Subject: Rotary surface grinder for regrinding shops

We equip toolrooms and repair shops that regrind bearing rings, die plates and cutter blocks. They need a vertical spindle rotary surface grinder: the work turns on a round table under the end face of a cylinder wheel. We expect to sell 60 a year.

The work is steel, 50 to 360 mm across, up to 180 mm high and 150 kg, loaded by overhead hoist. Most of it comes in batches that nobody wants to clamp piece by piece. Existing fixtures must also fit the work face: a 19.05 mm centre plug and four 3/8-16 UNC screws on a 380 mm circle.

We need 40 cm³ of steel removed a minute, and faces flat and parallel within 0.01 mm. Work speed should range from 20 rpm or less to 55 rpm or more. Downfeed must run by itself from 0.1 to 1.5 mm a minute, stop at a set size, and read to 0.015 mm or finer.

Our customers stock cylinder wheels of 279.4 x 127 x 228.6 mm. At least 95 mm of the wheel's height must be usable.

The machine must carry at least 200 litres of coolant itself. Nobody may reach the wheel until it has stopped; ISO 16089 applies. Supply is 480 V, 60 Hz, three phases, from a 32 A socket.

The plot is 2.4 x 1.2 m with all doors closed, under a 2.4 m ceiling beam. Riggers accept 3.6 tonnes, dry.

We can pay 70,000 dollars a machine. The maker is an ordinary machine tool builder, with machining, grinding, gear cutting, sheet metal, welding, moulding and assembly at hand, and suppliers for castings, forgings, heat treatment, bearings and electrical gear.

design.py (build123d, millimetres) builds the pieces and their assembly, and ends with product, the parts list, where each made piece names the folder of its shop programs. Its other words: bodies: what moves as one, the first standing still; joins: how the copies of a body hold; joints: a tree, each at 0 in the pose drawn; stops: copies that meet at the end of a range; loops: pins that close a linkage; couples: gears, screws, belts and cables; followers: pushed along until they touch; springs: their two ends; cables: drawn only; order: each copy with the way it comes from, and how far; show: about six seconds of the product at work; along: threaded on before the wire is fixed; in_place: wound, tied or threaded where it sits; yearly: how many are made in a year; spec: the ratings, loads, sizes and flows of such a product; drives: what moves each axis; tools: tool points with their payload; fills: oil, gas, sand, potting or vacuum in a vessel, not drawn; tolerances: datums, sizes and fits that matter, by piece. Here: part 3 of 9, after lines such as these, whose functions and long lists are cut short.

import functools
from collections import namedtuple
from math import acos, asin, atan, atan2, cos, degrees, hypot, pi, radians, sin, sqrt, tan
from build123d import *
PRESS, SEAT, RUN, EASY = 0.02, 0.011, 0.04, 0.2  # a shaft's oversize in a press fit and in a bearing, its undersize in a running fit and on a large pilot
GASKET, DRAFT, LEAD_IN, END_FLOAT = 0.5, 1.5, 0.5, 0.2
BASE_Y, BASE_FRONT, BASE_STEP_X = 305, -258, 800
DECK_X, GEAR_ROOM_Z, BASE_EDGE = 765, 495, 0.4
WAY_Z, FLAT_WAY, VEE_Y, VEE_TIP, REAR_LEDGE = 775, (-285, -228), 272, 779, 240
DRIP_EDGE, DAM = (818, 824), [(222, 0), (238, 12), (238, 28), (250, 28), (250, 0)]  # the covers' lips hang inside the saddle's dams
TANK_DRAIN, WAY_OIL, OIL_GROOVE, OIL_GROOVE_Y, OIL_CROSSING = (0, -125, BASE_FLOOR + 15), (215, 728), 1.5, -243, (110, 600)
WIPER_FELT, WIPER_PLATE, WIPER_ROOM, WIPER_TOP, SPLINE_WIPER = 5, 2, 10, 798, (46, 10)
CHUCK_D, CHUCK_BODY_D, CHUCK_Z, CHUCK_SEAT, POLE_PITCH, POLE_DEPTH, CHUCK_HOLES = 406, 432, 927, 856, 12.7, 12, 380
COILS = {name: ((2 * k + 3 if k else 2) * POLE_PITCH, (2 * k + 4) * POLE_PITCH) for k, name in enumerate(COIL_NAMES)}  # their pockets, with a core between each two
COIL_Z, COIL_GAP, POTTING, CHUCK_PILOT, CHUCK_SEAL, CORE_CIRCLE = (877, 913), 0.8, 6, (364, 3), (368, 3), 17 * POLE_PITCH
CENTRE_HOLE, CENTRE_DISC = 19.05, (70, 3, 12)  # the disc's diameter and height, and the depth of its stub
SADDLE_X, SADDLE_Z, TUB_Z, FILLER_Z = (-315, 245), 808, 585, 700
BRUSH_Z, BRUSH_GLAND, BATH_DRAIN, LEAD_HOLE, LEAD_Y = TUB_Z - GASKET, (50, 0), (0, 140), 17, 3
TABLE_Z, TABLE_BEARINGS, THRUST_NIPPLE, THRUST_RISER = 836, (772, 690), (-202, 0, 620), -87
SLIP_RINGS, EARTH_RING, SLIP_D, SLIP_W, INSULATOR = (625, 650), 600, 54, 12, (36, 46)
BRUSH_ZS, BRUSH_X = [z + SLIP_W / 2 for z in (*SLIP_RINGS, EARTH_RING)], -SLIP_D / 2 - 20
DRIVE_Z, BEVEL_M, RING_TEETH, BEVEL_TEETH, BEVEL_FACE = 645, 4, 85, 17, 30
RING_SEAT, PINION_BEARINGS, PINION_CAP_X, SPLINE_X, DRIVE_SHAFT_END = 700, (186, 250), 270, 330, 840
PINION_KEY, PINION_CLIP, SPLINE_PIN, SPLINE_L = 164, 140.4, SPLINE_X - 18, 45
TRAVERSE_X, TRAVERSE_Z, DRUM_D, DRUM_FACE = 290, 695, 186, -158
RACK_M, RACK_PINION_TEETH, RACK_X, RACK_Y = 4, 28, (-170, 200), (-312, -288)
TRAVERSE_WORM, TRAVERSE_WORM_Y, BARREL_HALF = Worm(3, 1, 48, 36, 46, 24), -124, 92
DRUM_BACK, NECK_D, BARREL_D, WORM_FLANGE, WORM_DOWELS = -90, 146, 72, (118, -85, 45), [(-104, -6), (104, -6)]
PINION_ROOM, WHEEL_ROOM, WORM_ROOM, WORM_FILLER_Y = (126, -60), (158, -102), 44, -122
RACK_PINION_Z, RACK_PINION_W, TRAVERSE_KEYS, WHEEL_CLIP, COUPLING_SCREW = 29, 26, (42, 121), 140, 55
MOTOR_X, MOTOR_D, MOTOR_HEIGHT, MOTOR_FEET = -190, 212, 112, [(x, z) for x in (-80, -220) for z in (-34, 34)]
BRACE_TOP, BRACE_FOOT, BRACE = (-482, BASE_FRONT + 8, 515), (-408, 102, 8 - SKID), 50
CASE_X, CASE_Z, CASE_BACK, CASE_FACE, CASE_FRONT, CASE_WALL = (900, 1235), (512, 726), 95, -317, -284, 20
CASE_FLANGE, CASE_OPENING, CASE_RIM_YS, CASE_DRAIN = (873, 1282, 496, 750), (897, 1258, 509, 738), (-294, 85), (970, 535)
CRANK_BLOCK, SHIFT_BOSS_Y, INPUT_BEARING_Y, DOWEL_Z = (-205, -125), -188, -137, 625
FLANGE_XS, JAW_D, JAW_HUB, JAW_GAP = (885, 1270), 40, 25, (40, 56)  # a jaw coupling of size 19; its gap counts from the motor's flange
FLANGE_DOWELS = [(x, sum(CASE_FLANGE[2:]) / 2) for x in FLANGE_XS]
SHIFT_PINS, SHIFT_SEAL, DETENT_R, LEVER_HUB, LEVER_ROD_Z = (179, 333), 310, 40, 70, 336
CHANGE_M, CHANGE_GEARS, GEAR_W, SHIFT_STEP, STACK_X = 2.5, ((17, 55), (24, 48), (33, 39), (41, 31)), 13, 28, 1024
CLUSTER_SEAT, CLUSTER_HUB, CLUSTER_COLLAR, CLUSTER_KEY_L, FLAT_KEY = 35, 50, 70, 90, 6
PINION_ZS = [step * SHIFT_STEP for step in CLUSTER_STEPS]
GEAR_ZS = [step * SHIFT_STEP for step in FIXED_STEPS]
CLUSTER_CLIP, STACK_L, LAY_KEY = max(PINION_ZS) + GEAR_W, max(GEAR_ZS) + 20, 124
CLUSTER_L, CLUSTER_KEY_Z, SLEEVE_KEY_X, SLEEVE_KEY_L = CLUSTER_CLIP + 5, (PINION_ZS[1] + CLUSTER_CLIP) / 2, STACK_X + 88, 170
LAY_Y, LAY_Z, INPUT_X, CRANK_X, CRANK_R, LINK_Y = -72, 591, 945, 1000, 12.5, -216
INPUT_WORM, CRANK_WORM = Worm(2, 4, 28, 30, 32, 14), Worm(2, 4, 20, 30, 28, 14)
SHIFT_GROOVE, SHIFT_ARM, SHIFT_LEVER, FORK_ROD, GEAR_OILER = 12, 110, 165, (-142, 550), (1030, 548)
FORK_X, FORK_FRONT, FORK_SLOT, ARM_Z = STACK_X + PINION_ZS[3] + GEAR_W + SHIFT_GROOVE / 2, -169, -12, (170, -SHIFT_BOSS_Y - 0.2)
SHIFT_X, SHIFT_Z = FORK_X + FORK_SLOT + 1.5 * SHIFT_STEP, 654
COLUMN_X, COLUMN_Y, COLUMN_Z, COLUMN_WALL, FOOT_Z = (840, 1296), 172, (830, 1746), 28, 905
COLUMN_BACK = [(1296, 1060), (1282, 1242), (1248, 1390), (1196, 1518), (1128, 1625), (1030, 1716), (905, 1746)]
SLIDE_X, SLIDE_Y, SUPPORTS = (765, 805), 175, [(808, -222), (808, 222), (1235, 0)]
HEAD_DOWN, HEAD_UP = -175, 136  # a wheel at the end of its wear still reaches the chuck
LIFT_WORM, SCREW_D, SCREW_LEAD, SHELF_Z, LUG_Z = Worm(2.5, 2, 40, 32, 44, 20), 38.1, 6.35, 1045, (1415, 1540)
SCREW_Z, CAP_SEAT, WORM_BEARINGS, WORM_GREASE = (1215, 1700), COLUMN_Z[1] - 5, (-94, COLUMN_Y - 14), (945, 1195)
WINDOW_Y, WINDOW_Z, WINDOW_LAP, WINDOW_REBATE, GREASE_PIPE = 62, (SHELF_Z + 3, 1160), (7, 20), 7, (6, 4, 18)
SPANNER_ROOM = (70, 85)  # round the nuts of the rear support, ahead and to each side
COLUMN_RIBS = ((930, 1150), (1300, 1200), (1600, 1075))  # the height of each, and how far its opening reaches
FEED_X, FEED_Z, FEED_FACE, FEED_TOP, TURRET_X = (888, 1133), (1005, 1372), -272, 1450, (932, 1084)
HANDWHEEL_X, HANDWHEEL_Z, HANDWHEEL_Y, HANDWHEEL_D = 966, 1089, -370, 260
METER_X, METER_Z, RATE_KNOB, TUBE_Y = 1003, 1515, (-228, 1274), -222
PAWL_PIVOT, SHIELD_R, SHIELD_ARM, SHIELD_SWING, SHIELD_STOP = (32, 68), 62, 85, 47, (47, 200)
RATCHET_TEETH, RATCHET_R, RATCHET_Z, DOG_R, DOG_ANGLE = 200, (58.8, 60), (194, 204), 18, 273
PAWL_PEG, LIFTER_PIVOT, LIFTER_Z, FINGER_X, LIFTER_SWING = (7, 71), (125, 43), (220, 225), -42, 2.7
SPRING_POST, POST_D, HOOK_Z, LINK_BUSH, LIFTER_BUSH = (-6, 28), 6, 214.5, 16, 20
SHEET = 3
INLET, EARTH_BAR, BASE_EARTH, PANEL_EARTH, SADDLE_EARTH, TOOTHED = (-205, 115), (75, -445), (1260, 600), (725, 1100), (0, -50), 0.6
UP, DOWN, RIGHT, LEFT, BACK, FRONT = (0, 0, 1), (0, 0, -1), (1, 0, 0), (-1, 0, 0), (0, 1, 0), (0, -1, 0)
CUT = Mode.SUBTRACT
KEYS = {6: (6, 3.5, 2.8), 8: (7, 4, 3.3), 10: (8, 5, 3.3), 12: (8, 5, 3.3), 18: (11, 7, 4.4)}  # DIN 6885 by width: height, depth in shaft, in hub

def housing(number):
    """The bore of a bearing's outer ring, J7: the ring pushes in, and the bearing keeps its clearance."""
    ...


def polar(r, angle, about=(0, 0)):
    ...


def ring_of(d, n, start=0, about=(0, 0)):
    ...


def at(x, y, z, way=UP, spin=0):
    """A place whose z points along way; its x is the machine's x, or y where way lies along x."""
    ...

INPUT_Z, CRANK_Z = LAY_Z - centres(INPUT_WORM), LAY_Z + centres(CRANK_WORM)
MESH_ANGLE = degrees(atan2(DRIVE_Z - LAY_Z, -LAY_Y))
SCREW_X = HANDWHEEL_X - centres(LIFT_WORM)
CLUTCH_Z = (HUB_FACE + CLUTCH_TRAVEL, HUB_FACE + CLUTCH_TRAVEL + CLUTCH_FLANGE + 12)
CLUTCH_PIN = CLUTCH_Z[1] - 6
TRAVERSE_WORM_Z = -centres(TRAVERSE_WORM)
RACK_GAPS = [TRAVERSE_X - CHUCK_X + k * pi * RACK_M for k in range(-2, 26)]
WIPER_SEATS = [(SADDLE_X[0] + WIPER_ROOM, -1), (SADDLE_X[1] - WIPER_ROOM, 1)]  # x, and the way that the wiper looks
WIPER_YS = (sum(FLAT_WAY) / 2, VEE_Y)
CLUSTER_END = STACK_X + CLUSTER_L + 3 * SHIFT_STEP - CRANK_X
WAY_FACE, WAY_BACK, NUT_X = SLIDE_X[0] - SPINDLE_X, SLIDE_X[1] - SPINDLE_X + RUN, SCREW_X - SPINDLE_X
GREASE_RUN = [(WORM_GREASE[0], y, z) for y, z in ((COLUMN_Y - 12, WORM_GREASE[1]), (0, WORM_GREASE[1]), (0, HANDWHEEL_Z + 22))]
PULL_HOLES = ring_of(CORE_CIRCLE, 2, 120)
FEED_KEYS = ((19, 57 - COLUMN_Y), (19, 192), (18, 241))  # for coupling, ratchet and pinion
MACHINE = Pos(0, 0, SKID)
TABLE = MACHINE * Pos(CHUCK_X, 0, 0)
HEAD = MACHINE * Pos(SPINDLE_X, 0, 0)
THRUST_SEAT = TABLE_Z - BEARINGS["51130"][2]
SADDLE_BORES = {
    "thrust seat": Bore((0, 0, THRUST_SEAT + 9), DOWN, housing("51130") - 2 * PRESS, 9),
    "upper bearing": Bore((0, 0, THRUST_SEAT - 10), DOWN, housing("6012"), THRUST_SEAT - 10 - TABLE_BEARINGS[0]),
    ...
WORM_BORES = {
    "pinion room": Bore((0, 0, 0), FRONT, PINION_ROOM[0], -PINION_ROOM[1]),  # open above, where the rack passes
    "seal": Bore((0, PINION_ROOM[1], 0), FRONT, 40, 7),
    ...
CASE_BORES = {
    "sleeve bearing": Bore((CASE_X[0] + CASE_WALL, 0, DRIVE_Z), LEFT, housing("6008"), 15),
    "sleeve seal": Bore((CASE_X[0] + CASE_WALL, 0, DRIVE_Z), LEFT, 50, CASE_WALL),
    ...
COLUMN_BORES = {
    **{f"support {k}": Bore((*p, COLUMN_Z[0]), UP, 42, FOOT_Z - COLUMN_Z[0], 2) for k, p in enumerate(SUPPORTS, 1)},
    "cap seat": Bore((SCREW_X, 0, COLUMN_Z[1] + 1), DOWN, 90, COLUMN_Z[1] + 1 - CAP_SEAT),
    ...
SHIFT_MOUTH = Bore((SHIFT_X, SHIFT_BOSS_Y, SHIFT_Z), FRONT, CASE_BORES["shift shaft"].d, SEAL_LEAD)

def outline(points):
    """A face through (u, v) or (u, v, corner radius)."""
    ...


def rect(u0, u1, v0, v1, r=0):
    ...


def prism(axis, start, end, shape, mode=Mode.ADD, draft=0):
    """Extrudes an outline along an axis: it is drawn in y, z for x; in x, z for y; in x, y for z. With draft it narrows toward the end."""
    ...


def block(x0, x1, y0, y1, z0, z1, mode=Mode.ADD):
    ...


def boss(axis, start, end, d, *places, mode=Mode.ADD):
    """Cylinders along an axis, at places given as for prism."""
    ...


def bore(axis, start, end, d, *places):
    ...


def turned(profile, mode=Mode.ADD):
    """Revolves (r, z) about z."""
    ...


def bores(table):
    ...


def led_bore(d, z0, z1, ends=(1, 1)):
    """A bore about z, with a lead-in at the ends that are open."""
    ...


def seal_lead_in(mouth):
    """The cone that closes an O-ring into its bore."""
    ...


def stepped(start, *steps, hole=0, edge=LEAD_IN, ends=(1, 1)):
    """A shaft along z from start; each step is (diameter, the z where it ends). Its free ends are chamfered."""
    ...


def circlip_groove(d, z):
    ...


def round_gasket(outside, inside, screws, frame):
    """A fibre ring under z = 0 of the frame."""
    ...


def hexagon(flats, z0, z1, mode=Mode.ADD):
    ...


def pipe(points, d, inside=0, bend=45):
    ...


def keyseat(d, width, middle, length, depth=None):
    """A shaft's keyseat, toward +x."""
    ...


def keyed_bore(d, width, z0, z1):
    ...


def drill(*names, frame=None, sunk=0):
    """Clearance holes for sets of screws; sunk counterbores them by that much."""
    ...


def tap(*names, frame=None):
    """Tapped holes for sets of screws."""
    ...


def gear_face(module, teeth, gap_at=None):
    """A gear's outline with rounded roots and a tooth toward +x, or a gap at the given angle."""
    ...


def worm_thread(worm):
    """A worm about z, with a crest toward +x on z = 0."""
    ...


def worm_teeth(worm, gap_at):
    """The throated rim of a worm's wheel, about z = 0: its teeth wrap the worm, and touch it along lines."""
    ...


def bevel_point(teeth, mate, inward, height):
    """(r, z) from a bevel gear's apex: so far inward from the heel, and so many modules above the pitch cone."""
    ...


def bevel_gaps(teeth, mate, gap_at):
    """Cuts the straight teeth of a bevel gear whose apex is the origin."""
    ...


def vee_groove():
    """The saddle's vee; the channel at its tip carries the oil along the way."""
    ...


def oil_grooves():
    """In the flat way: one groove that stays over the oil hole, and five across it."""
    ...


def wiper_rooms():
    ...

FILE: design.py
def saddle_casting():
    (x0, x1), axis, lobe, (upper, lower) = SADDLE_X, (0, DRIVE_Z), (-190, -118), TABLE_BEARINGS
    with BuildPart() as saddle:
        prism("x", x0, x1, [(RACK_Y[0], WAY_Z), (FLAT_WAY[1] - 3, WAY_Z), (FLAT_WAY[1] + 10, WAY_Z + 8), (REAR_LEDGE - 10, WAY_Z + 8), (REAR_LEDGE + 4, VEE_TIP - 20),
                            *vee_groove(), (300, VEE_TIP - 20), (300, SADDLE_Z), (RACK_Y[0], SADDLE_Z)])
        for side in (-1, 1):  # dams that keep the slurry off the ways
            prism("x", x0 + 3, x1, [(side * y, SADDLE_Z + z) for y, z in DAM])
        for x in (x0, x1 - 18):  # end ribs
            prism("x", x, x + 18, [(-215, WAY_Z + 10), (-215, 750), (-60, FILLER_Z - 35, 30), (60, FILLER_Z - 35, 30), (220, 750), (220, WAY_Z + 10)])
        for y in (-120, 120):  # ribs from the tub to them
            prism("x", x0, x1, rect(y - 8, y + 8, 715, WAY_Z + 20, 6))
        prism("z", 640, SADDLE_Z, [(x0 - 1, -205), (x0 + 85, -205, 25), (x0 + 85, -48, 25), (x0 - 1, -48)], CUT)
        boss("z", 690, SADDLE_Z + 9, 150, lobe)
        bore("z", 690, SADDLE_Z - 12, 114, lobe)
        turned([(0, TUB_Z), (196, TUB_Z, 20), (196, SADDLE_Z - 10), (222, SADDLE_Z - 10), (222, SADDLE_Z), (214, SADDLE_Z + 6), (214, 823), (200, 823), (200, 833), (0, 833)])
        boss("x", 170, PINION_CAP_X - GASKET, 100, axis)
        boss("x", x0 - 35, -170, 64, (0, FILLER_Z))
        boss("x", x0 - 47, x0 - 35, 80, (0, FILLER_Z))
        # Oil bath of the ring gear, bearing pedestal and slip ring room
        turned([(102, 600, 6), (180, 600, 4), (180, 840), (0, 840), (0, TUB_Z), (75, TUB_Z), (75, lower - 2, 6), (43, lower - 2), (43, lower + 28), (72, lower + 28, 10),
                (72, upper - 10, 10), (43, upper - 10), (43, THRUST_SEAT - 10), (72, THRUST_SEAT - 10), (72, THRUST_SEAT + 9), (102, THRUST_SEAT + 9)], CUT)
        prism("x", -185, -95, rect(-12, 12, 594, THRUST_NIPPLE[2] + 12, 5))  # carries the grease across the bath
        boss("x", THRUST_NIPPLE[0], -186, 24, THRUST_NIPPLE[1:])
        bore("x", 165, PINION_BEARINGS[0] - 5, 80, axis)
        bore("x", 170, PINION_CAP_X, 54, axis)
    return saddle.part


SADDLE_SCREWS = ("pinion cap", "brush cover", "end guard", "outer wipers", "inner wipers")


def make_saddle():
    with BuildPart() as saddle:
        add(saddle_casting())
        for groove in oil_grooves():
            prism("z", WAY_Z, WAY_Z + OIL_GROOVE, groove, CUT)
        for room in wiper_rooms():
            for x, way in WIPER_SEATS:
                prism("x", x, x + way * WIPER_ROOM, room, CUT)
        bores(SADDLE_BORES)
        drill("rack", sunk=12)
        tap(*SADDLE_SCREWS)
    return saddle.part


def way_wiper(edge, start, thickness, lift=0):
    """A felt, or the plate that holds it clear of the way, about the middle of that way; edge is the line that wipes."""
    half = edge[-1][0]
    with BuildPart() as wiper:
        prism("x", start, start + thickness, [*[(y, z + lift) for y, z in edge], (half, WIPER_TOP, 3), (-half, WIPER_TOP, 3)])
        drill("inner wipers", frame=TABLE * Pos(WIPER_SEATS[1][0], VEE_Y, 0))
    return wiper.part


FLAT_EDGE = [(y - WIPER_YS[0], WAY_Z) for y in FLAT_WAY]
VEE_EDGE = [(-28, VEE_TIP - 20), (-20, VEE_TIP - 20), (-4, VEE_TIP - 4), (4, VEE_TIP - 4), (20, VEE_TIP - 20), (28, VEE_TIP - 20)]


def make_flat_wiper():
    return way_wiper(FLAT_EDGE, 0, WIPER_FELT)


def make_flat_wiper_plate():
    return way_wiper(FLAT_EDGE, WIPER_FELT, WIPER_PLATE, 1)


def make_vee_wiper():
    return way_wiper(VEE_EDGE, 0, WIPER_FELT)


def make_vee_wiper_plate():
    return way_wiper(VEE_EDGE, WIPER_FELT, WIPER_PLATE, 1)


def make_rack():
    line, pitch = TRAVERSE_Z + RACK_M * RACK_PINION_TEETH / 2, pi * RACK_M
    wide, narrow = (pitch / 4 + 0.1 + h * RACK_M * tan(radians(20)) for h in (1, -1.25))
    with BuildPart() as rack:
        block(*RACK_X, *RACK_Y, line - RACK_M, WAY_Z)
        with BuildSketch(Plane.XZ.offset(-RACK_Y[1])):
            with Locations([(x, line) for x in RACK_GAPS]):
                Polygon((-wide, -RACK_M), (wide, -RACK_M), (narrow, 1.25 * RACK_M), (-narrow, 1.25 * RACK_M), align=None)
        extrude(amount=RACK_Y[1] - RACK_Y[0], mode=CUT)
        tap("rack")
    return rack.part


def table_profile():
    """Half its section: seat of the thrust bearing, drum of the ring gear, skirt, seal groove and pilot of the chuck."""
    rim, thrust, gear, seal = CHUCK_BODY_D / 2, (150 + 3 * PRESS) / 2, (224 - RUN) / 2, CHUCK_SEAL[0] / 2
    pilot, top = (CHUCK_PILOT[0] - EASY) / 2, CHUCK_SEAT + CHUCK_PILOT[1]
    return [(35, 824), (thrust - 1, 824), (thrust, 825), (thrust, TABLE_Z), (106, TABLE_Z), (106, RING_SEAT - 5), (gear - 1, RING_SEAT - 5), (gear, RING_SEAT - 4), (gear, RING_SEAT),
            (160, RING_SEAT), (160, RING_SEAT + 18), (135, RING_SEAT + 35, 10), (135, TABLE_Z, 10), (203, TABLE_Z), (203, 826), (rim, 826), (rim, CHUCK_SEAT),
            (seal + 4, CHUCK_SEAT), (seal + 4, CHUCK_SEAT - 2.3), (seal, CHUCK_SEAT - 2.3), (seal, CHUCK_SEAT), (pilot, CHUCK_SEAT), (pilot, top - 1), (pilot - 0.5, top - 0.5),
            (56, top - 0.5), (56, CHUCK_SEAT - 16), (36, CHUCK_SEAT - 16), (35, CHUCK_SEAT - 17)]


def make_table():
    with BuildPart() as table:  # its skirt overhangs the saddle's collar
        turned(table_profile())
        drill("chuck", sunk=10)
        tap("ring gear", "table spindle")
    return table.part


def lead_holes():
    bore("x", 0, 30, 5, *[(0, z + LEAD_HOLE) for z in SLIP_RINGS])


def tab_slot():
    """The slot for the tab washer: its floor, and its outline."""
    return 27.4, rect(-4.1, 4.1, TABLE_BEARINGS[1] - 25, TABLE_BEARINGS[1] + 5, 4)


def make_table_spindle():
    upper, lower = TABLE_BEARINGS
    with BuildPart() as spindle:  # hollow for the chuck's leads; M60 x 2 under the lower bearing
        stepped(EARTH_RING, (INSULATOR[0] - 1 + 2 * PRESS, EARTH_RING + SLIP_W), (INSULATOR[0] - 2 * RUN, lower - 15),
                (60, lower - 3), (57, lower + 1), (60 + SEAT, upper + 18), (70 - RUN, CHUCK_SEAT - 16), (110, CHUCK_SEAT - 10), hole=16)
        prism("x", tab_slot()[0], 31, tab_slot()[1], CUT)
        lead_holes()
        drill("table spindle")
    return spindle.part


def make_ring_gear():
    point, back = functools.partial(bevel_point, RING_TEETH, BEVEL_TEETH), RING_SEAT - DRIVE_Z
    with BuildPart() as gear:
        turned([point(0, 1), point(0, -2), (point(0, -2)[0], back), (112 + LEAD_IN, back), (112, back - LEAD_IN), (112, back - 12), (point(BEVEL_FACE, -2)[0] - 3, back - 12), point(BEVEL_FACE, -2), point(BEVEL_FACE, 1)])
        bevel_gaps(RING_TEETH, BEVEL_TEETH, 0)
        drill("ring gear", frame=TABLE * Pos(0, 0, DRIVE_Z))
    return gear.part


def make_bevel_pinion():
    point, back = functools.partial(bevel_point, BEVEL_TEETH, RING_TEETH), PINION_BEARINGS[0]
    toe, heel = point(BEVEL_FACE, -1.8), point(0, -1.8)
    with BuildPart() as pinion:
        turned([(0, toe[1]), toe, point(BEVEL_FACE, 1), point(0, 1), heel, (19, heel[1]), (19, back), (0, back)])
        bevel_gaps(BEVEL_TEETH, RING_TEETH, 270)
        keyed_bore(25, 8, toe[1], back)
    return pinion.part


def spline_face(play):
    """ISO 14 spline, 6 x 26 x 30."""
    with BuildSketch() as spline:
        with PolarLocations(0, 3):
            Rectangle(32, 6 - play)
        Circle(15 - play, mode=Mode.INTERSECT)
        Circle(13 - play / 2)
    return spline.sketch


def make_drive_shaft():
    with BuildPart() as shaft:
        stepped(PINION_CLIP - 3.4, (25 + PRESS, PINION_BEARINGS[0]), (30 + SEAT, SPLINE_X))
        circlip_groove(25, PINION_CLIP)
        circlip_groove(30, PINION_BEARINGS[1] + 16)
        keyseat(25, 8, PINION_KEY, 28)
        led_bore(20, SPLINE_X - 38, SPLINE_X, (0, 1))
        bore("y", -16, 16, 8, (0, SPLINE_PIN))
    return shaft.part


def make_spline_shaft():
    with BuildPart() as shaft:  # slides through the gearbox as the table moves
        stepped(SPLINE_X - 35, (20 - RUN, SPLINE_X), ends=(1, 0))
        prism("z", SPLINE_X, DRIVE_SHAFT_END, spline_face(4 * RUN))
        bore("y", -16, 16, 8, (0, SPLINE_PIN))
    return shaft.part


def make_spline_wiper():
    d, depth = SPLINE_WIPER
    with BuildPart() as wiper:  # turns with the spline in a lip seal, and strips the slurry off it
        stepped(0.2 - depth, (d - 0.2, -0.2), (40, 11))
        prism("z", -depth, 11, spline_face(0), CUT)
    return wiper.part


def make_wiper_housing():
    with BuildPart() as ring:
        stepped(0, (90, 10), hole=41)
        led_bore(52, 3, 10, (0, 1))
        drill("wiper housing", frame=BULKHEAD)
    return ring.part


def make_pinion_spacer():
    with BuildPart() as spacer:
        stepped(0, (38, PINION_BEARINGS[1] - PINION_BEARINGS[0] - 16), hole=30.1)
    return spacer.part


def make_pinion_cap():
    with BuildPart() as cap:
        stepped(-4, (62 - RUN - PRESS, 0), (100, 14), hole=32)
        bore("z", -4, 2, 52)
        led_bore(47, 7, 14, (0, 1))
        drill("pinion cap", frame=PINION_CAP)
    return cap.part


def make_pinion_gasket():
    return round_gasket(100, 63, "pinion cap", PINION_CAP)


def pole_runner():
    return rect(2 * POLE_PITCH, 14 * POLE_PITCH, -1.5, 1.5)


def pole_gaps():
    """Concentric gaps in the chuck's face, joined by one radial runner."""
    with BuildSketch() as gaps:
        for k in range(14, 1, -1):
            Circle(k * POLE_PITCH + 1.5)
            Circle(k * POLE_PITCH - 1.5, mode=CUT)
        add(outline(pole_runner()))
    return gaps.sketch


def potting_runner():
    """A notch across the cores, through which the resin runs from pocket to pocket."""
    return rect(-sum(COILS["outer"]) / 2, -sum(COILS["inner"]) / 2, -4, 4)


def make_chuck_body():
    rim, pilot = CHUCK_BODY_D / 2, CHUCK_PILOT[0] / 2
    with BuildPart() as chuck:  # the thin web between coil and pole gaps saturates, so that the flux passes through the work
        turned([(0, COIL_Z[0]), (pilot, COIL_Z[0]), (pilot, CHUCK_SEAT + LEAD_IN), (pilot + LEAD_IN, CHUCK_SEAT), (rim, CHUCK_SEAT), (rim, CHUCK_Z - 10, 8),
                (CHUCK_D / 2, CHUCK_Z - 10), (CHUCK_D / 2, CHUCK_Z), (0, CHUCK_Z)])
        for r0, r1 in COILS.values():
            turned(rect(r0, r1, *COIL_Z), CUT)
        prism("z", COIL_Z[0], COIL_Z[0] + POTTING / 2, potting_runner(), CUT)
        prism("z", CHUCK_Z - POLE_DEPTH, CHUCK_Z, pole_gaps(), CUT)
        bore("z", CHUCK_Z - 20, CHUCK_Z, CENTRE_HOLE)  # 3/4 in
        bore("z", CHUCK_Z - 20, CHUCK_Z, 9.525, *ring_of(CHUCK_HOLES, 4))  # 3/8-16 UNC
        tap("chuck", "chuck plate")
    return chuck.part


def make_pole_filler():
    with BuildPart() as filler:
        prism("z", -POLE_DEPTH, 0, pole_gaps())
    return filler.part


def make_centre_disc():
    across, high, stub = CENTRE_DISC
    with BuildPart() as disc:  # keeps small parts off the middle of the chuck, where they bridge no gap
        stepped(-stub, (CENTRE_HOLE - RUN, 0), (across, high))
        bore("z", -stub, high, 6)  # M6, to draw it out
    return disc.part


def chuck_coil(which):
    with BuildPart() as coil:  # taped with glass cloth
        turned(rect(COILS[which][0] + COIL_GAP, COILS[which][1] - COIL_GAP, POTTING, COIL_Z[1] - COIL_Z[0]))
    return coil.part


def make_inner_coil():
    return chuck_coil("inner")


def make_second_coil():
    return chuck_coil("second")


def make_third_coil():
    return chuck_coil("third")


def make_fourth_coil():
    return chuck_coil("fourth")


def make_fifth_coil():
    return chuck_coil("fifth")


def make_outer_coil():
    return chuck_coil("outer")


def make_coil_potting():
    with BuildPart() as potting:  # it lies between the coils and the steel, and each coil's two leads come out through it
        for r0, r1 in COILS.values():
            turned(rect(r0, r1, 0, COIL_Z[1] - COIL_Z[0]))
        prism("z", 0, POTTING / 2, potting_runner())
        add([chuck_coil(which) for which in COILS], mode=CUT)
        bore("z", 0, POTTING, 3, *[(sum(pocket) / 2, y) for pocket in COILS.values() for y in (-LEAD_Y, LEAD_Y)])
    return potting.part


def lead_channel():
    return rect(-7, sum(COILS["outer"]) / 2 + 5, -7, 7, 6.5)


def make_chuck_plate():
    with BuildPart() as plate:  # the yoke under the cores
        stepped(CHUCK_SEAT + CHUCK_PILOT[1], (CHUCK_PILOT[0] - 0.6, COIL_Z[0]), ends=(0, 0))
        bore("z", CHUCK_SEAT, COIL_Z[0], 20)
        prism("z", COIL_Z[0] - 6, COIL_Z[0], lead_channel(), CUT)
        bore("z", CHUCK_SEAT, COIL_Z[0], 8, *PULL_HOLES)  # M8, to draw it out
        drill("chuck plate", sunk=6)
    return plate.part


def make_ring_insulator():
    with BuildPart() as insulator:
        stepped(TABLE_BEARINGS[1] - 73, (INSULATOR[1] - 2 * RUN, TABLE_BEARINGS[1] - 15), hole=INSULATOR[0])
        lead_holes()
    return insulator.part


def make_slip_ring():
    with BuildPart() as ring:
        stepped(0, (SLIP_D, SLIP_W), hole=INSULATOR[1])
    return ring.part


def make_earth_ring():
    with BuildPart() as ring:  # pressed on the bare spindle, it earths the chuck past the bearings
        stepped(0, (SLIP_D, SLIP_W), hole=INSULATOR[0] - 1)
    return ring.part


def make_brush_cover():
    with BuildPart() as cover:
        boss("z", BRUSH_Z - 6, BRUSH_Z, 200)
        bore("z", BRUSH_Z - 6, BRUSH_Z, 20, BRUSH_GLAND)  # M20 x 1.5
        bore("z", BRUSH_Z - 6, BRUSH_Z, 5, SADDLE_EARTH)
        drill("brush cover", "brush holder")
    return cover.part


def make_brush_gasket():
    return round_gasket(200, 150, "brush cover", TABLE * Pos(0, 0, TUB_Z))


def make_brush_holder():
    with BuildPart() as holder:
        prism("z", BRUSH_Z, 670, rect(BRUSH_X - 12, BRUSH_X + 12, -22, 22, 3))
        bore("x", BRUSH_X - 12, BRUSH_X + 12, 12, *[(0, z) for z in BRUSH_ZS])
        tap("brush holder")
    return holder.part


# ---------------------------------------------------------------- traverse
def worm_flange():
    half, low, top = WORM_FLANGE
    rise = half * tan(radians(DRAFT))
    return [(-half, low, 14), (0, low - rise), (half, low, 14), (half, top - rise, 14), (0, top), (-half, top - rise, 14)]

def worm_housing_casting():
    """Parted on x = 0, with draft toward both sides."""
    (half, low, top), slope, end = WORM_FLANGE, tan(radians(DRAFT)), BARREL_HALF - GASKET
    rise, face = half * slope, DRUM_FACE + GASKET
    with BuildPart() as drum:
        boss("y", face, DRUM_BACK + rise, DRUM_D, (0, 0))
        prism("z", -DRUM_D, DRUM_D, [(-half, face), (half, face), (half, DRUM_BACK - 2), (0, DRUM_BACK - 2 + rise), (-half, DRUM_BACK - 2)], Mode.INTERSECT)
    with BuildPart() as neck:  # it blends into flange and drum
        r, back = NECK_D / 2, 1.5 - DRUM_BACK
        turned([(0, 10), (r + 10.5, 10), (r + 10.5, 16), (r, 16, 10), (r, back, 10), (r + 10.5, back), (r + 10.5, back + 4), (0, back + 4)])
    with BuildPart() as casting:
        prism("z", low - rise, top, [(-half, 0), (half, 0), (half, -15.5), (0, -15.5 - rise), (-half, -15.5)])
        add(at(0, 0, 0, FRONT) * neck.part)
        prism("y", DRUM_BACK - 5, 0, worm_flange(), Mode.INTERSECT)
        add(drum.part)
        with Locations([at(0, TRAVERSE_WORM_Y, TRAVERSE_WORM_Z, way) for way in (LEFT, RIGHT)]):  # the barrel tapers to its ends
            Cone(BARREL_D / 2 + end * slope, BARREL_D / 2, end, align=(Align.CENTER, Align.CENTER, Align.MIN))
    return casting.part


def worm_recess():
    """Cored round the hub, behind the wheel."""
    with BuildPart() as recess:
        turned(rect(29, 60, 16 - PINION_ROOM[1], 12 - WHEEL_ROOM[1], 5))
    return at(0, 0, 0, FRONT) * recess.part


def make_worm_housing():
    with BuildPart() as case:
        add(worm_housing_casting())
        split(bisect_by=Plane.XZ.offset(-DRUM_FACE - GASKET), keep=Keep.BOTTOM)
        add(worm_recess(), mode=CUT)
        bores(WORM_BORES)
        drill("worm housing", sunk=5)
        tap("worm cover", "worm cap", "tube socket")
    return case.part


def make_cover_gasket():
    return round_gasket(DRUM_D, WHEEL_ROOM[0], "worm cover", WORM_COVER)


def make_barrel_gasket():
    return round_gasket(BARREL_D, 47.4, "worm cap", WORM_CAP)


def make_worm_cover():
    with BuildPart() as cover:
        turned([(0, 0), (DRUM_D / 2, 0), (DRUM_D / 2, 8, 2), (0, 8)])
        drill("worm cover", frame=WORM_COVER)
    return cover.part


def make_traverse_shaft():
    pinion_end = RACK_PINION_Z + RACK_PINION_W
    with BuildPart() as shaft:  # it floats between the base's bush at its collar and the cover at its nose
        stepped(-19, (30 - RUN, 0.2), (38, RACK_PINION_Z), (30 + PRESS, pinion_end), (30 - RUN, 0.2 - WHEEL_ROOM[1]), (25 + PRESS, WHEEL_CLIP + 5), (16, -DRUM_FACE - 0.2))
        circlip_groove(30, pinion_end)
        circlip_groove(25, WHEEL_CLIP)
        keyseat(30, 8, TRAVERSE_KEYS[0], 22)
        keyseat(25, 8, TRAVERSE_KEYS[1], 28)
    return shaft.part


def make_rack_pinion():
    with BuildPart() as pinion:
        prism("z", 0, RACK_PINION_W, gear_face(RACK_M, RACK_PINION_TEETH))
        keyed_bore(30, 8, 0, RACK_PINION_W)
    return pinion.part


def make_traverse_wheel():
    with BuildPart() as wheel:
        add(worm_teeth(TRAVERSE_WORM, 270))
        boss("z", -21.8, 16, 50)
        keyed_bore(25, 8, -21.8, 16)
    return wheel.part


def make_traverse_worm():
    half, end = TRAVERSE_WORM.length / 2, MOTOR_X + 42 - TRAVERSE_X
    with BuildPart() as worm:
        add(worm_thread(TRAVERSE_WORM))
        stepped(end, (19 + PRESS, end + 30), (19.8, -BARREL_HALF - 14), (20 + SEAT, 14 - BARREL_HALF), (26, -half), ends=(1, 0))
        stepped(half, (26, BARREL_HALF - 14), (20 + SEAT, BARREL_HALF), ends=(0, 1))
        keyseat(19, 6, end + 15, 22)
    return worm.part


def make_worm_cap():
    with BuildPart() as cap:
        stepped(0, (72, 8), (44, 16), edge=1)
        bore("z", 0, END_FLOAT, 48)
        bore("z", 0, 4, 38)
        bore("z", 4, 16, 10)  # level plug, M10 x 1
        drill("worm cap", frame=WORM_CAP)
    return cap.part


def make_tube_socket():
    with BuildPart() as socket:
        stepped(0, (72, 8), (48, 28), hole=22)
        bore("z", 0, 2, 38)
        led_bore(35, 4, 12, (0, 1))
        led_bore(42, 12, 28, (0, 1))
        drill("tube socket", frame=TUBE_SOCKET)
    return socket.part


def make_shaft_tube():
    end = TRAVERSE_X - BARREL_HALF - MOTOR_X - 1
    with BuildPart() as tube:
        stepped(13, (42 + 3 * PRESS, 28), (42.4, end), ends=(1, 0))
        bore("z", 13, end, 37.2)
    return tube.part


def make_coupling():
    with BuildPart() as coupling:
        stepped(0, (34, 70))
        keyed_bore(19, 6, 0, 70)
        bore("x", 12, 17, 6, (0, COUPLING_SCREW))  # a set screw bears on the worm's key
    return coupling.part


def make_motor_plate():
    with BuildPart() as plate:
        prism("y", BASE_FRONT - 12, BASE_FRONT, [(-515, 490, 10), (-20, 490, 10), (-20, 657, 10), (-440, 657, 10), (-515, 630, 10)])
        drill("motor plate", "traverse motor")
        tap("brace")
    return plate.part


def make_brace():
    top, foot = Vector(BRACE_TOP), Vector(BRACE_FOOT)
    with BuildPart() as brace:
        with BuildSketch(Plane.XY.offset(-60)):
            RectangleRounded(BRACE, BRACE, 6)
            RectangleRounded(BRACE - 6, BRACE - 6, 3, mode=CUT)
        extrude(amount=(top - foot).length + 140)
        for point, way in ((foot, UP), (top, BACK)):
            split(bisect_by=Plane(brace_place().inverse() * at(*point, way)))
    return brace.part


def brace_place():
    way = Vector(BRACE_TOP) - Vector(BRACE_FOOT)
    return Plane(BRACE_FOOT, x_dir=Vector(BACK).cross(way), z_dir=way).location


def make_brace_pad():
    x, y, z = BRACE_TOP
    with BuildPart() as pad:
        prism("y", y - 8, y, rect(x - 34, x + 38, z - 60, z + 120, 6))
        drill("brace")
    return pad.part


def make_brace_foot():
    with BuildPart() as foot:
        prism("z", -8, 0, rect(-38, 38, -42, 42, 6))
        bore("z", -8, 0, 10)  # vents the welded tube
    return foot.part


# ---------------------------------------------------------------- gearbox
def case_room():
    (x0, x1), back = CASE_X, CASE_BACK - CASE_WALL
    return [(x1, CASE_FRONT), (x0 + CASE_WALL, CASE_FRONT, 6), (x0 + CASE_WALL, back, 6), (x1, back)]


def gear_case_casting():
    (x0, x1), (z0, z1), seat = CASE_X, CASE_Z, -BASE_Y - GASKET
    with BuildPart() as case:
        prism("y", CASE_FACE, seat, rect(*CASE_FLANGE, 14))
        fillet(case.faces().sort_by(Axis.Y)[0].edges(), 4)
        prism("y", CASE_FACE - 4, CASE_FACE, rect(1054, 1211, 590, 722, 6))
        block(x0, x1 - GASKET, seat, CASE_BACK, z0, z1)
        prism("z", z0 + 14, z1, case_room(), CUT)
        prism("y", *CRANK_BLOCK, [(x0, z0), (CRANK_X + 22, z0), (CRANK_X + 22, CRANK_Z + 24, 20), (CRANK_X - 22, CRANK_Z + 24, 20), (CRANK_X - 22, INPUT_Z + 34, 12), (x0, INPUT_Z + 34)])
        boss("y", CASE_FRONT, SHIFT_BOSS_Y, 40, (SHIFT_X, SHIFT_Z))
    return case.part


CASE_SCREWS = ("case end", "case lid", "input cap")


def make_gear_case():
    with BuildPart() as case:
        add(gear_case_casting())
        bores(CASE_BORES)
        seal_lead_in(SHIFT_MOUTH)
        drill("gear case", sunk=6)
        tap(*CASE_SCREWS)
    return case.part


def make_flange_gasket():
    with BuildPart() as gasket:
        prism("y", -BASE_Y - GASKET, -BASE_Y, rect(*CASE_FLANGE, 14))
        prism("y", -BASE_Y - GASKET, -BASE_Y, rect(*CASE_OPENING, 4), CUT)
        bore("y", -BASE_Y - GASKET, -BASE_Y, 8.5, *FLANGE_DOWELS)
        drill("gear case")
    return gasket.part


def make_end_gasket():
    x, (z0, z1), back = CASE_X[1], CASE_Z, CASE_BACK - CASE_WALL
    with BuildPart() as gasket:
        prism("x", x - GASKET, x, [(1 - BASE_Y, z0), (CASE_BACK, z0), (CASE_BACK, z1), (back, z1), (back, z0 + 14), (CASE_FRONT, z0 + 14), (CASE_FRONT, z1), (1 - BASE_Y, z1)])
        bore("x", x - GASKET, x, 8.5, *[(y, DOWEL_Z) for y in CASE_RIM_YS])
        drill("case end")
    return gasket.part


def lid_plate(z0, z1):
    prism("z", z0, z1, rect(CASE_X[0], CASE_X[1] + CASE_WALL, 1 - BASE_Y, CASE_BACK, 3))
    drill("case lid")


def make_lid_gasket():
    with BuildPart() as gasket:
        lid_plate(CASE_Z[1], CASE_Z[1] + GASKET)
        prism("z", CASE_Z[1], CASE_Z[1] + GASKET, case_room(), CUT)
    return gasket.part


def make_case_lid():
    z = CASE_Z[1] + GASKET
    with BuildPart() as lid:  # the case breathes through the slot of the feed link
        lid_plate(z, z + SHEET)
        prism("z", z, z + SHEET, rect(CRANK_X - 30, CRANK_X + 30, LINK_Y - 2 * LINK_BUSH - 8, LINK_Y + 6, 5), CUT)
    return lid.part


def make_input_cap():
    with BuildPart() as cap:  # takes the worm's thrust, and its seal
        stepped(END_FLOAT - 2 - GASKET, (42 - RUN, 0), (68, 10), hole=22)
        led_bore(35, END_FLOAT - 2 - GASKET, 7, (1, 0))
        drill("input cap", frame=INPUT_CAP)
    return cap.part


def make_input_gasket():
    return round_gasket(68, 43, "input cap", INPUT_CAP)


def make_case_end():
    x = CASE_X[1]
    with BuildPart() as end:
        block(x, x + CASE_WALL, 1 - BASE_Y, CASE_BACK, *CASE_Z)
        bore("x", x, x + 15 + END_FLOAT, housing("6008"), (0, DRIVE_Z))
        bore("x", x, x + CASE_WALL, 50, (0, DRIVE_Z))
        bore("x", x, x + 15 + END_FLOAT, housing("6204"), (LAY_Y, LAY_Z))
        bore("x", x, x + 16, 36, (LAY_Y, LAY_Z))
        bore("x", x, x + 15, 16, FORK_ROD)
        bore("x", x, x + CASE_WALL, 8, *[(y, DOWEL_Z) for y in CASE_RIM_YS])
        drill("case end", sunk=7)
    return end.part


def make_output_sleeve():
    x0, x1 = CASE_X
    with BuildPart() as sleeve:
        stepped(x0, (40 + SEAT, x0 + CASE_WALL), (46, STACK_X), (42 + PRESS, x1), (40 + SEAT, x1 + CASE_WALL))
        bore("z", x0 + SPLINE_L, x1 + CASE_WALL, 30.5)
        prism("z", x0, x0 + SPLINE_L, spline_face(0).rotate(Axis.Z, -MESH_ANGLE), CUT)
        keyseat(42, 12, SLEEVE_KEY_X, SLEEVE_KEY_L, FLAT_KEY / 2)  # a shallow seat, for the wall is thin
    return sleeve.part


def make_sleeve_spacer():
    with BuildPart() as spacer:  # between the last gear and the bearing
        stepped(STACK_X + STACK_L, (48, CASE_X[1]), hole=42.2)
    return spacer.part


def sliding_teeth(teeth, z, gap_at=None):
    """A toothed disc whose tooth ends are chamfered, to slide into mesh."""
    tip = CHANGE_M * (teeth / 2 + 1)
    with BuildPart() as disc:
        prism("z", z, z + GEAR_W, gear_face(CHANGE_M, teeth, gap_at))
        for face, way in ((z, 1), (z + GEAR_W, -1)):
            turned([(tip - 4, face), (tip + 1, face), (tip + 1, face + 1.5 * way)], CUT)
    return disc.part


def change_gear(speed):
    """A fixed gear, whose hub reaches to the next one."""
    length = min(z for z in (*GEAR_ZS, STACK_L) if z > GEAR_ZS[speed]) - GEAR_ZS[speed]
    with BuildPart() as gear:
        add(sliding_teeth(CHANGE_GEARS[speed][1], 0, 180))
        stepped(0, (60, length), ends=(0, 1))
        keyed_bore(42, 12, 0, length)
    return gear.part


def make_first_gear():
    return change_gear(0)


def make_second_gear():
    return change_gear(1)


def make_third_gear():
    return change_gear(2)


def make_fourth_gear():
    return change_gear(3)


def pinion_teeth(speed):
    """The teeth of a sliding pinion, with a tooth opposite its key."""
    teeth = CHANGE_GEARS[speed][0]
    return sliding_teeth(teeth, PINION_ZS[speed], 180 + 180 / teeth)


def sliding_keyway():
    """The cluster slides on the layshaft's key."""
    half = 3 + 0.75 * RUN
    return outline(rect(-11 - KEYS[6][2], 0, -half, half))


def make_cluster_gear():
    with BuildPart() as cluster:  # the smallest pinion is cut on the sleeve; the others are keyed on it, so that the hob runs out of each
        stepped(0, (CLUSTER_SEAT + PRESS, CLUSTER_L), ends=(0, 1))
        add(pinion_teeth(0))
        circlip_groove(CLUSTER_SEAT, CLUSTER_CLIP)
        keyseat(CLUSTER_SEAT, 10, CLUSTER_KEY_Z, CLUSTER_KEY_L, FLAT_KEY / 2)
        led_bore(22, 0, CLUSTER_L)
        prism("z", 0, CLUSTER_L, sliding_keyway(), CUT)
    return cluster.part


def make_second_pinion():
    with BuildPart() as pinion:
        add(pinion_teeth(1))
        stepped(GEAR_W, (44, PINION_ZS[1]), (CLUSTER_HUB, PINION_ZS[3]), ends=(0, 1))
        keyed_bore(CLUSTER_SEAT, 10, GEAR_W, PINION_ZS[3])
    return pinion.part


def make_double_pinion():
    with BuildPart() as pinion:  # fourth and third speed; the fork runs in the groove beside the fourth
        stepped(PINION_ZS[3], (CLUSTER_HUB, PINION_ZS[3] + GEAR_W + SHIFT_GROOVE), (CLUSTER_COLLAR, CLUSTER_CLIP), ends=(0, 0))
        add([pinion_teeth(2), pinion_teeth(3)])
        keyed_bore(CLUSTER_SEAT, 10, PINION_ZS[3], CLUSTER_CLIP)
    return pinion.part


def make_layshaft():
    x0, x1 = (x - CRANK_X for x in CASE_X)
    half, seat = CRANK_WORM.length / 2, INPUT_X - CRANK_X
    with BuildPart() as shaft:
        add(worm_thread(CRANK_WORM).rotate(Axis.Z, 90 - MESH_ANGLE))
        stepped(x0 + 5, (20 + SEAT, x0 + 19), (22 + PRESS, seat + 10), (24.5, -half), ends=(1, 0))
        stepped(half, (24.5, STACK_X - CRANK_X), (22 - RUN, CLUSTER_END), (20 + SEAT, x1 + 15), ends=(0, 1))
        keyseat(22, 6, seat - 5, 22)
        keyseat(22, 6, LAY_KEY, 160)
    return shaft.part


def make_layshaft_spacer():
    with BuildPart() as spacer:  # ends the cluster's travel
        stepped(CLUSTER_END, (28, CASE_X[1] + 1 - CRANK_X), hole=20.2)
    return spacer.part


def make_wheel_spacer():
    with BuildPart() as spacer:  # between the input wheel and the bearing
        stepped(CASE_X[0] + 19 - CRANK_X, (28, INPUT_X - 18 - CRANK_X), hole=22.2)
    return spacer.part


def make_input_wheel():
    with BuildPart() as wheel:
        add(worm_teeth(INPUT_WORM, 270 - MESH_ANGLE))
        boss("z", -18, 10, 36)
        keyed_bore(22, 6, -18, 10)
    return wheel.part


def make_input_worm():
    half, end, rear = INPUT_WORM.length / 2, BASE_Y - JAW_GAP[1] - LAY_Y, CASE_BACK - LAY_Y
    with BuildPart() as worm:
        add(worm_thread(INPUT_WORM))
        stepped(INPUT_BEARING_Y - LAY_Y, (20 + SEAT, INPUT_BEARING_Y - LAY_Y + 12), (24.5, -half), ends=(1, 0))
        stepped(half, (24.5, rear - 14), (20 + SEAT, rear + 12), (19.8, end - 30), (19 + PRESS, end), ends=(0, 1))
        keyseat(19, 6, end - 15, 22)
    return worm.part


def make_crank_wheel():
    with BuildPart() as wheel:
        add(worm_teeth(CRANK_WORM, 270))
        boss("z", 0, 52.8, 26)
        led_bore(16, -CRANK_WORM.width / 2, 52.8)
        bore("y", -13, 13, 5, (0, 35))
    return wheel.part


def link_journal(face):
    """The steps of a pin that carries the feed link, with a groove for a clip DIN 6799."""
    end = face + LINK_BUSH
    return (10 - RUN, end + 0.2), (8, end + 1.25), (10 - RUN, end + 3.5)


def crank_pin():
    with BuildPart() as pin:
        stepped(-LINK_Y - 0.2, *link_journal(-LINK_Y), ends=(0, 1))
    return pin.part


def make_feed_crank():
    face = -LINK_Y
    with BuildPart() as crank:
        stepped(65, (16 - RUN, 205.2), (42, face - 0.2), ends=(1, 0))
        add(Pos(CRANK_R, 0) * crank_pin())
        bore("y", -8, 8, 5, (0, 35 - LAY_Y))
    return crank.part


def make_fork_rod():
    with BuildPart() as rod:
        stepped(CRANK_X + 3, (16 - RUN, CASE_X[1]), (16 + PRESS, CASE_X[1] + 15))
    return rod.part


def fork_slot():
    """The arm's pin slides here."""
    return rect(FORK_SLOT - 5.05, FORK_SLOT + 5.05, FORK_ROD[1] - 24, FORK_ROD[1] + 15, 5)


def make_shift_fork():
    (y, z), half, throat = FORK_ROD, SHIFT_GROOVE / 2 - 0.1, CLUSTER_HUB / 2 + 0.5
    low, high = LAY_Z - throat - 9, LAY_Z + throat + 9
    with BuildPart() as fork:
        prism("x", -25, 25, [(FORK_FRONT, z - 14, 6), (y + 14, z - 14, 6), (y + 14, low, 7), (LAY_Y + 12, low, 4), (LAY_Y + 12, high, 4), (FORK_FRONT, high, 6)])
        bore("x", -25, 25, 2 * throat, (LAY_Y, LAY_Z))
        block(-25, 25, LAY_Y, LAY_Y + 12, LAY_Z - throat, LAY_Z + throat, CUT)
        for side in (-1, 1):
            block(side * half, side * 25, y + 14, LAY_Y + 12, z, high, CUT)
        prism("y", FORK_FRONT, FORK_FRONT + 13, fork_slot(), CUT)
        bore("x", -25, 25, 16, FORK_ROD)
    return fork.part


def make_shift_shaft():
    with BuildPart() as shaft:
        stepped(ARM_Z[0], (16 - RUN, SHIFT_SEAL - 1.6), (12, SHIFT_SEAL + 1.6), (16 - RUN, 345))
        bore("x", -8, 8, 5, *[(0, z) for z in SHIFT_PINS])
    return shaft.part


def make_shift_arm():
    with BuildPart() as arm:
        prism("z", *ARM_Z, rect(-15, 15, -SHIFT_ARM - 12, 15, 10))
        bore("z", *ARM_Z, 16)
        bore("z", *ARM_Z, 10, (0, -SHIFT_ARM))
        bore("x", -15, 15, 5, (0, SHIFT_PINS[0]))
    return arm.part


def make_speed_lever():
    back = 4.2 - CASE_FACE
    with BuildPart() as lever:
        prism("z", back, 345, [(-15, -48, 5), (15, -48, 5), (15, 48, 8), (8, LEVER_HUB), (-8, LEVER_HUB), (-15, 48, 8)])
        bore("y", LEVER_HUB - 20, LEVER_HUB, 10, (0, LEVER_ROD_Z))
        bore("z", back, 345, 16)
        bore("z", back, 345, 10, (0, DETENT_R))  # M10
        bore("x", -15, 15, 5, (0, SHIFT_PINS[1]))
    return lever.part


def make_lever_rod():
    with BuildPart() as rod:  # pressed into the lever, M12 into the knob
        stepped(LEVER_HUB - 16, (10 + 2 * PRESS, LEVER_HUB), (12, SHIFT_LEVER), edge=1)
    return rod.part


# ---------------------------------------------------------------- column, lift and feed
def column_body(inset):
    (x0, x1), (z0, z1) = COLUMN_X, COLUMN_Z
    with BuildPart() as body:
        with BuildSketch(Plane.XZ):
            with BuildLine():
                curve = Edge.make_spline([Vector(p) for p in COLUMN_BACK], [Vector(0, 1), Vector(-1, 0)])
                back = Spline(*[curve @ (k / 6) + (curve % (k / 6)).rotate(Axis.Z, 90) * inset for k in range(7)], tangents=[(0, 1), (-1, 0)])
                Polyline(back @ 1, (x0, z1 - inset), (x0, z0), (x1 - inset, z0), back @ 0)
            make_face()
        extrude(amount=COLUMN_Y - inset, both=True)
        fillet([e for e in body.edges() if abs(e.center().Y) > 100 and e.center().X > x0 + 1 and e.center().Z > z0 + 1], 42 - inset)
    return body.part


@functools.cache
def column_casting():
    (x0, x1), (z0, z1), ahead, aside = COLUMN_X, COLUMN_Z, SUPPORTS[2][0] - SPANNER_ROOM[0], SPANNER_ROOM[1]
    with BuildPart() as room:  # shelf of the lift screw, inner bosses and ribs
        add(column_body(COLUMN_WALL))
        block(x0, 1060, -COLUMN_Y, COLUMN_Y, SHELF_Z - 35, SHELF_Z + 3, CUT)
        block(ahead - 22, x1, -aside - 22, aside + 22, z0, 1115, CUT)
        for side in (-1, 1):
            block(x0, x0 + 22, side * 105, side * COLUMN_Y, z0, z1, CUT)
        bore("y", 75, COLUMN_Y, 72, (HANDWHEEL_X, HANDWHEEL_Z))
        for z, reach in COLUMN_RIBS:
            prism("z", z - 10, z + 10, [(x0, -COLUMN_Y), (x1, -COLUMN_Y), (x1, COLUMN_Y), (x0, COLUMN_Y), (x0, 100), (reach, 100, 40), (reach, -100, 40), (x0, -100)], CUT)
    with BuildPart() as column:
        add(column_body(0))
        block(SLIDE_X[0] + 5, x0, -135, 135, z0, z1)
        block(*SLIDE_X, -SLIDE_Y, SLIDE_Y, 1000, z1)
        prism("z", z0, FOOT_Z, [(DECK_X + 2, -262, 30), (860, -262, 40), (962, -COLUMN_Y + 4), (962, COLUMN_Y - 4), (860, 262, 40), (DECK_X + 2, 262, 30)])
        prism("y", -COLUMN_Y - 4, -COLUMN_Y + 4, [(METER_X - 72, FEED_TOP + 3), (METER_X + 72, FEED_TOP + 3), (METER_X + 66, METER_Z + 68, 64), (METER_X - 66, METER_Z + 68, 64)])
        add(room.part, mode=CUT)
        # The ends of the upper window stop the head's lug; the lower one gives access to the worm wheel. Both take a sling
        prism("x", SLIDE_X[0], x0 + 1, rect(-WINDOW_Y, WINDOW_Y, LUG_Z[0] + HEAD_DOWN, LUG_Z[1] + HEAD_UP, 6), CUT)
        prism("x", SLIDE_X[0], x0 + 1, rect(-WINDOW_Y, WINDOW_Y, *WINDOW_Z, 6), CUT)
        prism("z", FOOT_Z, 1095, [(x1 + 1, -aside), (ahead, -aside, 30), (ahead, aside, 30), (x1 + 1, aside)], CUT)
    return column.part


COLUMN_SCREWS = ("rapid motor", "feed bearing", "screw cap", "feed box", "meter", "sensor brackets", "window cover", "column clips")


def window_outline(play=0):
    """The cover of the column's lower window, in (y, z)."""
    side, end = (lap + play for lap in WINDOW_LAP)
    return rect(-WINDOW_Y - side, WINDOW_Y + side, WINDOW_Z[0] - end, WINDOW_Z[1] + end, 10 + play)


def make_column():
    with BuildPart() as column:
        add(column_casting())
        prism("x", SLIDE_X[0], SLIDE_X[0] + WINDOW_REBATE, window_outline(0.5), CUT)
        bores(COLUMN_BORES)
        tap(*COLUMN_SCREWS)
    return column.part


def make_window_cover():
    seat = SLIDE_X[0] + WINDOW_REBATE
    with BuildPart() as cover:  # keeps the slurry from the lift worm; it lies below the face of the ways
        prism("x", seat - SHEET, seat, window_outline())
        drill("window cover")
    return cover.part


def make_grease_pipe():
    with BuildPart() as tube:  # from the column's nipple to the mesh of the lift worm
        pipe(GREASE_RUN, *GREASE_PIPE)
    return tube.part


def make_support_sleeve():
    with BuildPart() as sleeve:  # M42 x 2; turning it tilts the column
        stepped(0, (42, 150), edge=1.5, ends=(1, 0))
        hexagon(36, 150, 175)
        bore("z", 0, 175, 25)
    return sleeve.part


def make_lift_screw():
    with BuildPart() as screw:  # Acme 1 1/2-4; its shank passes through the nut's thread
        stepped(SHELF_Z - 45, (25, SHELF_Z - 35), (22.7, SHELF_Z - 32), (25 - RUN, HANDWHEEL_Z + 16), (31, SCREW_Z[0]), (SCREW_D, SCREW_Z[1]), (25 - RUN, CAP_SEAT - 6))
        keyseat(25, 8, HANDWHEEL_Z - 6, 28)
    return screw.part


def make_lift_wheel():
    with BuildPart() as wheel:
        add(worm_teeth(LIFT_WORM, 0))
        boss("z", SHELF_Z + 15 - HANDWHEEL_Z, 16, 48)
        keyed_bore(25, 8, -30, 16)
    return wheel.part


def make_lift_nut():
    with BuildPart() as nut:
        stepped(-15, (100, 0), (60 - RUN, 65), edge=1)
        bore("z", -15, 65, SCREW_D)
        drill("lift nut", frame=HEAD * Pos(NUT_X, 0, LUG_Z[0]))
    return nut.part


def make_screw_cap():
    with BuildPart() as cap:
        stepped(-36, (48 - RUN, 0), (88, 6), edge=1)
        led_bore(32, -36, -3, (1, 0))
        bore("z", -3, 6, 8)  # M8 x 1: oil from its nipple runs down through bush, nut and thrust bearing
        drill("screw cap", frame=MACHINE * Pos(SCREW_X, 0, CAP_SEAT))
    return cap.part


def make_feed_worm():
    half, rear = LIFT_WORM.length / 2, 42 - COLUMN_Y
    with BuildPart() as worm:
        add(worm_thread(LIFT_WORM))
        stepped(rear, (19 + PRESS, rear + 30), (20 + SEAT, WORM_BEARINGS[0] + 14), (25, -half), ends=(1, 0))
        stepped(half, (25, WORM_BEARINGS[1]), (20 + SEAT, 180), (19 + PRESS, 204), (19 - RUN, 228), (18 + PRESS, 254), (18 - RUN, CLUTCH_Z[1]), ends=(0, 1))
        for d, middle in FEED_KEYS:
            keyseat(d, 6, middle, 22)
        bore("y", -9, 9, 5, (0, CLUTCH_PIN))
    return worm.part


def make_feed_bearing_cap():
    with BuildPart() as cap:
        stepped(0, (76, 6), hole=38)
        drill("feed bearing", frame=MACHINE * at(HANDWHEEL_X, -COLUMN_Y, HANDWHEEL_Z, FRONT))
    return cap.part


def ratchet_teeth():
    return [polar(r, 360 * k / RATCHET_TEETH) for k in range(RATCHET_TEETH) for r in RATCHET_R]


def make_ratchet_wheel():
    with BuildPart() as wheel:
        prism("z", *RATCHET_Z, ratchet_teeth())
        stepped(180, (32 - RUN, RATCHET_Z[0]), ends=(1, 0))
        keyed_bore(19, 6, 180, RATCHET_Z[1])
    return wheel.part


def make_pawl_arm():
    back, face = RATCHET_Z[1] + 0.2, -LINK_Y - 0.2
    with BuildPart() as arm:
        prism("z", back, face, [(-18, -18, 14), (46, -14, 10), (44, 80, 10), (18, 80, 10), (18, 38, 11), (-18, 38, 12)])
        prism("z", back + 5, face, [(16, 60), (16, 16, 11), (-30, 16), (-30, 60)], CUT)  # room for the pawl's spring
        boss("z", face, 227.8, 28)
        bore("z", back, 228, 19)
        bore("z", back, face, 6, PAWL_PIVOT)
        bore("z", back, face, 4, SPRING_POST)
        bore("z", back, face, 10, (CRANK_X - HANDWHEEL_X, 0))
    return arm.part


def make_link_pin():
    with BuildPart() as pin:
        stepped(-11.5, (10 + 2 * PRESS, -0.2), *link_journal(0))
    return pin.part


def make_feed_pawl():
    x, y = PAWL_PIVOT
    with BuildPart() as pawl:  # its spring draws it into the teeth where the shield ends
        prism("z", 188, 204, [(0, SHIELD_R), (0, y + 8, 3), (x + 9, y + 9, 8), (x + 9, y - 8, 8), (x - 8, y - 7, 4), (6, SHIELD_R + 3.5, 5)])
        bore("z", 188, 204, 4, PAWL_PEG)
        bore("z", 188, 204, 8, PAWL_PIVOT)
    return pawl.part


def spring_anchor(start, shoulder, end):
    """A pressed pin with a neck for the spring's hook."""
    with BuildPart() as pin:
        stepped(start, (4 + PRESS, shoulder), (POST_D, HOOK_Z - 1), (4, HOOK_Z + 1), (POST_D, end))
    return pin.part
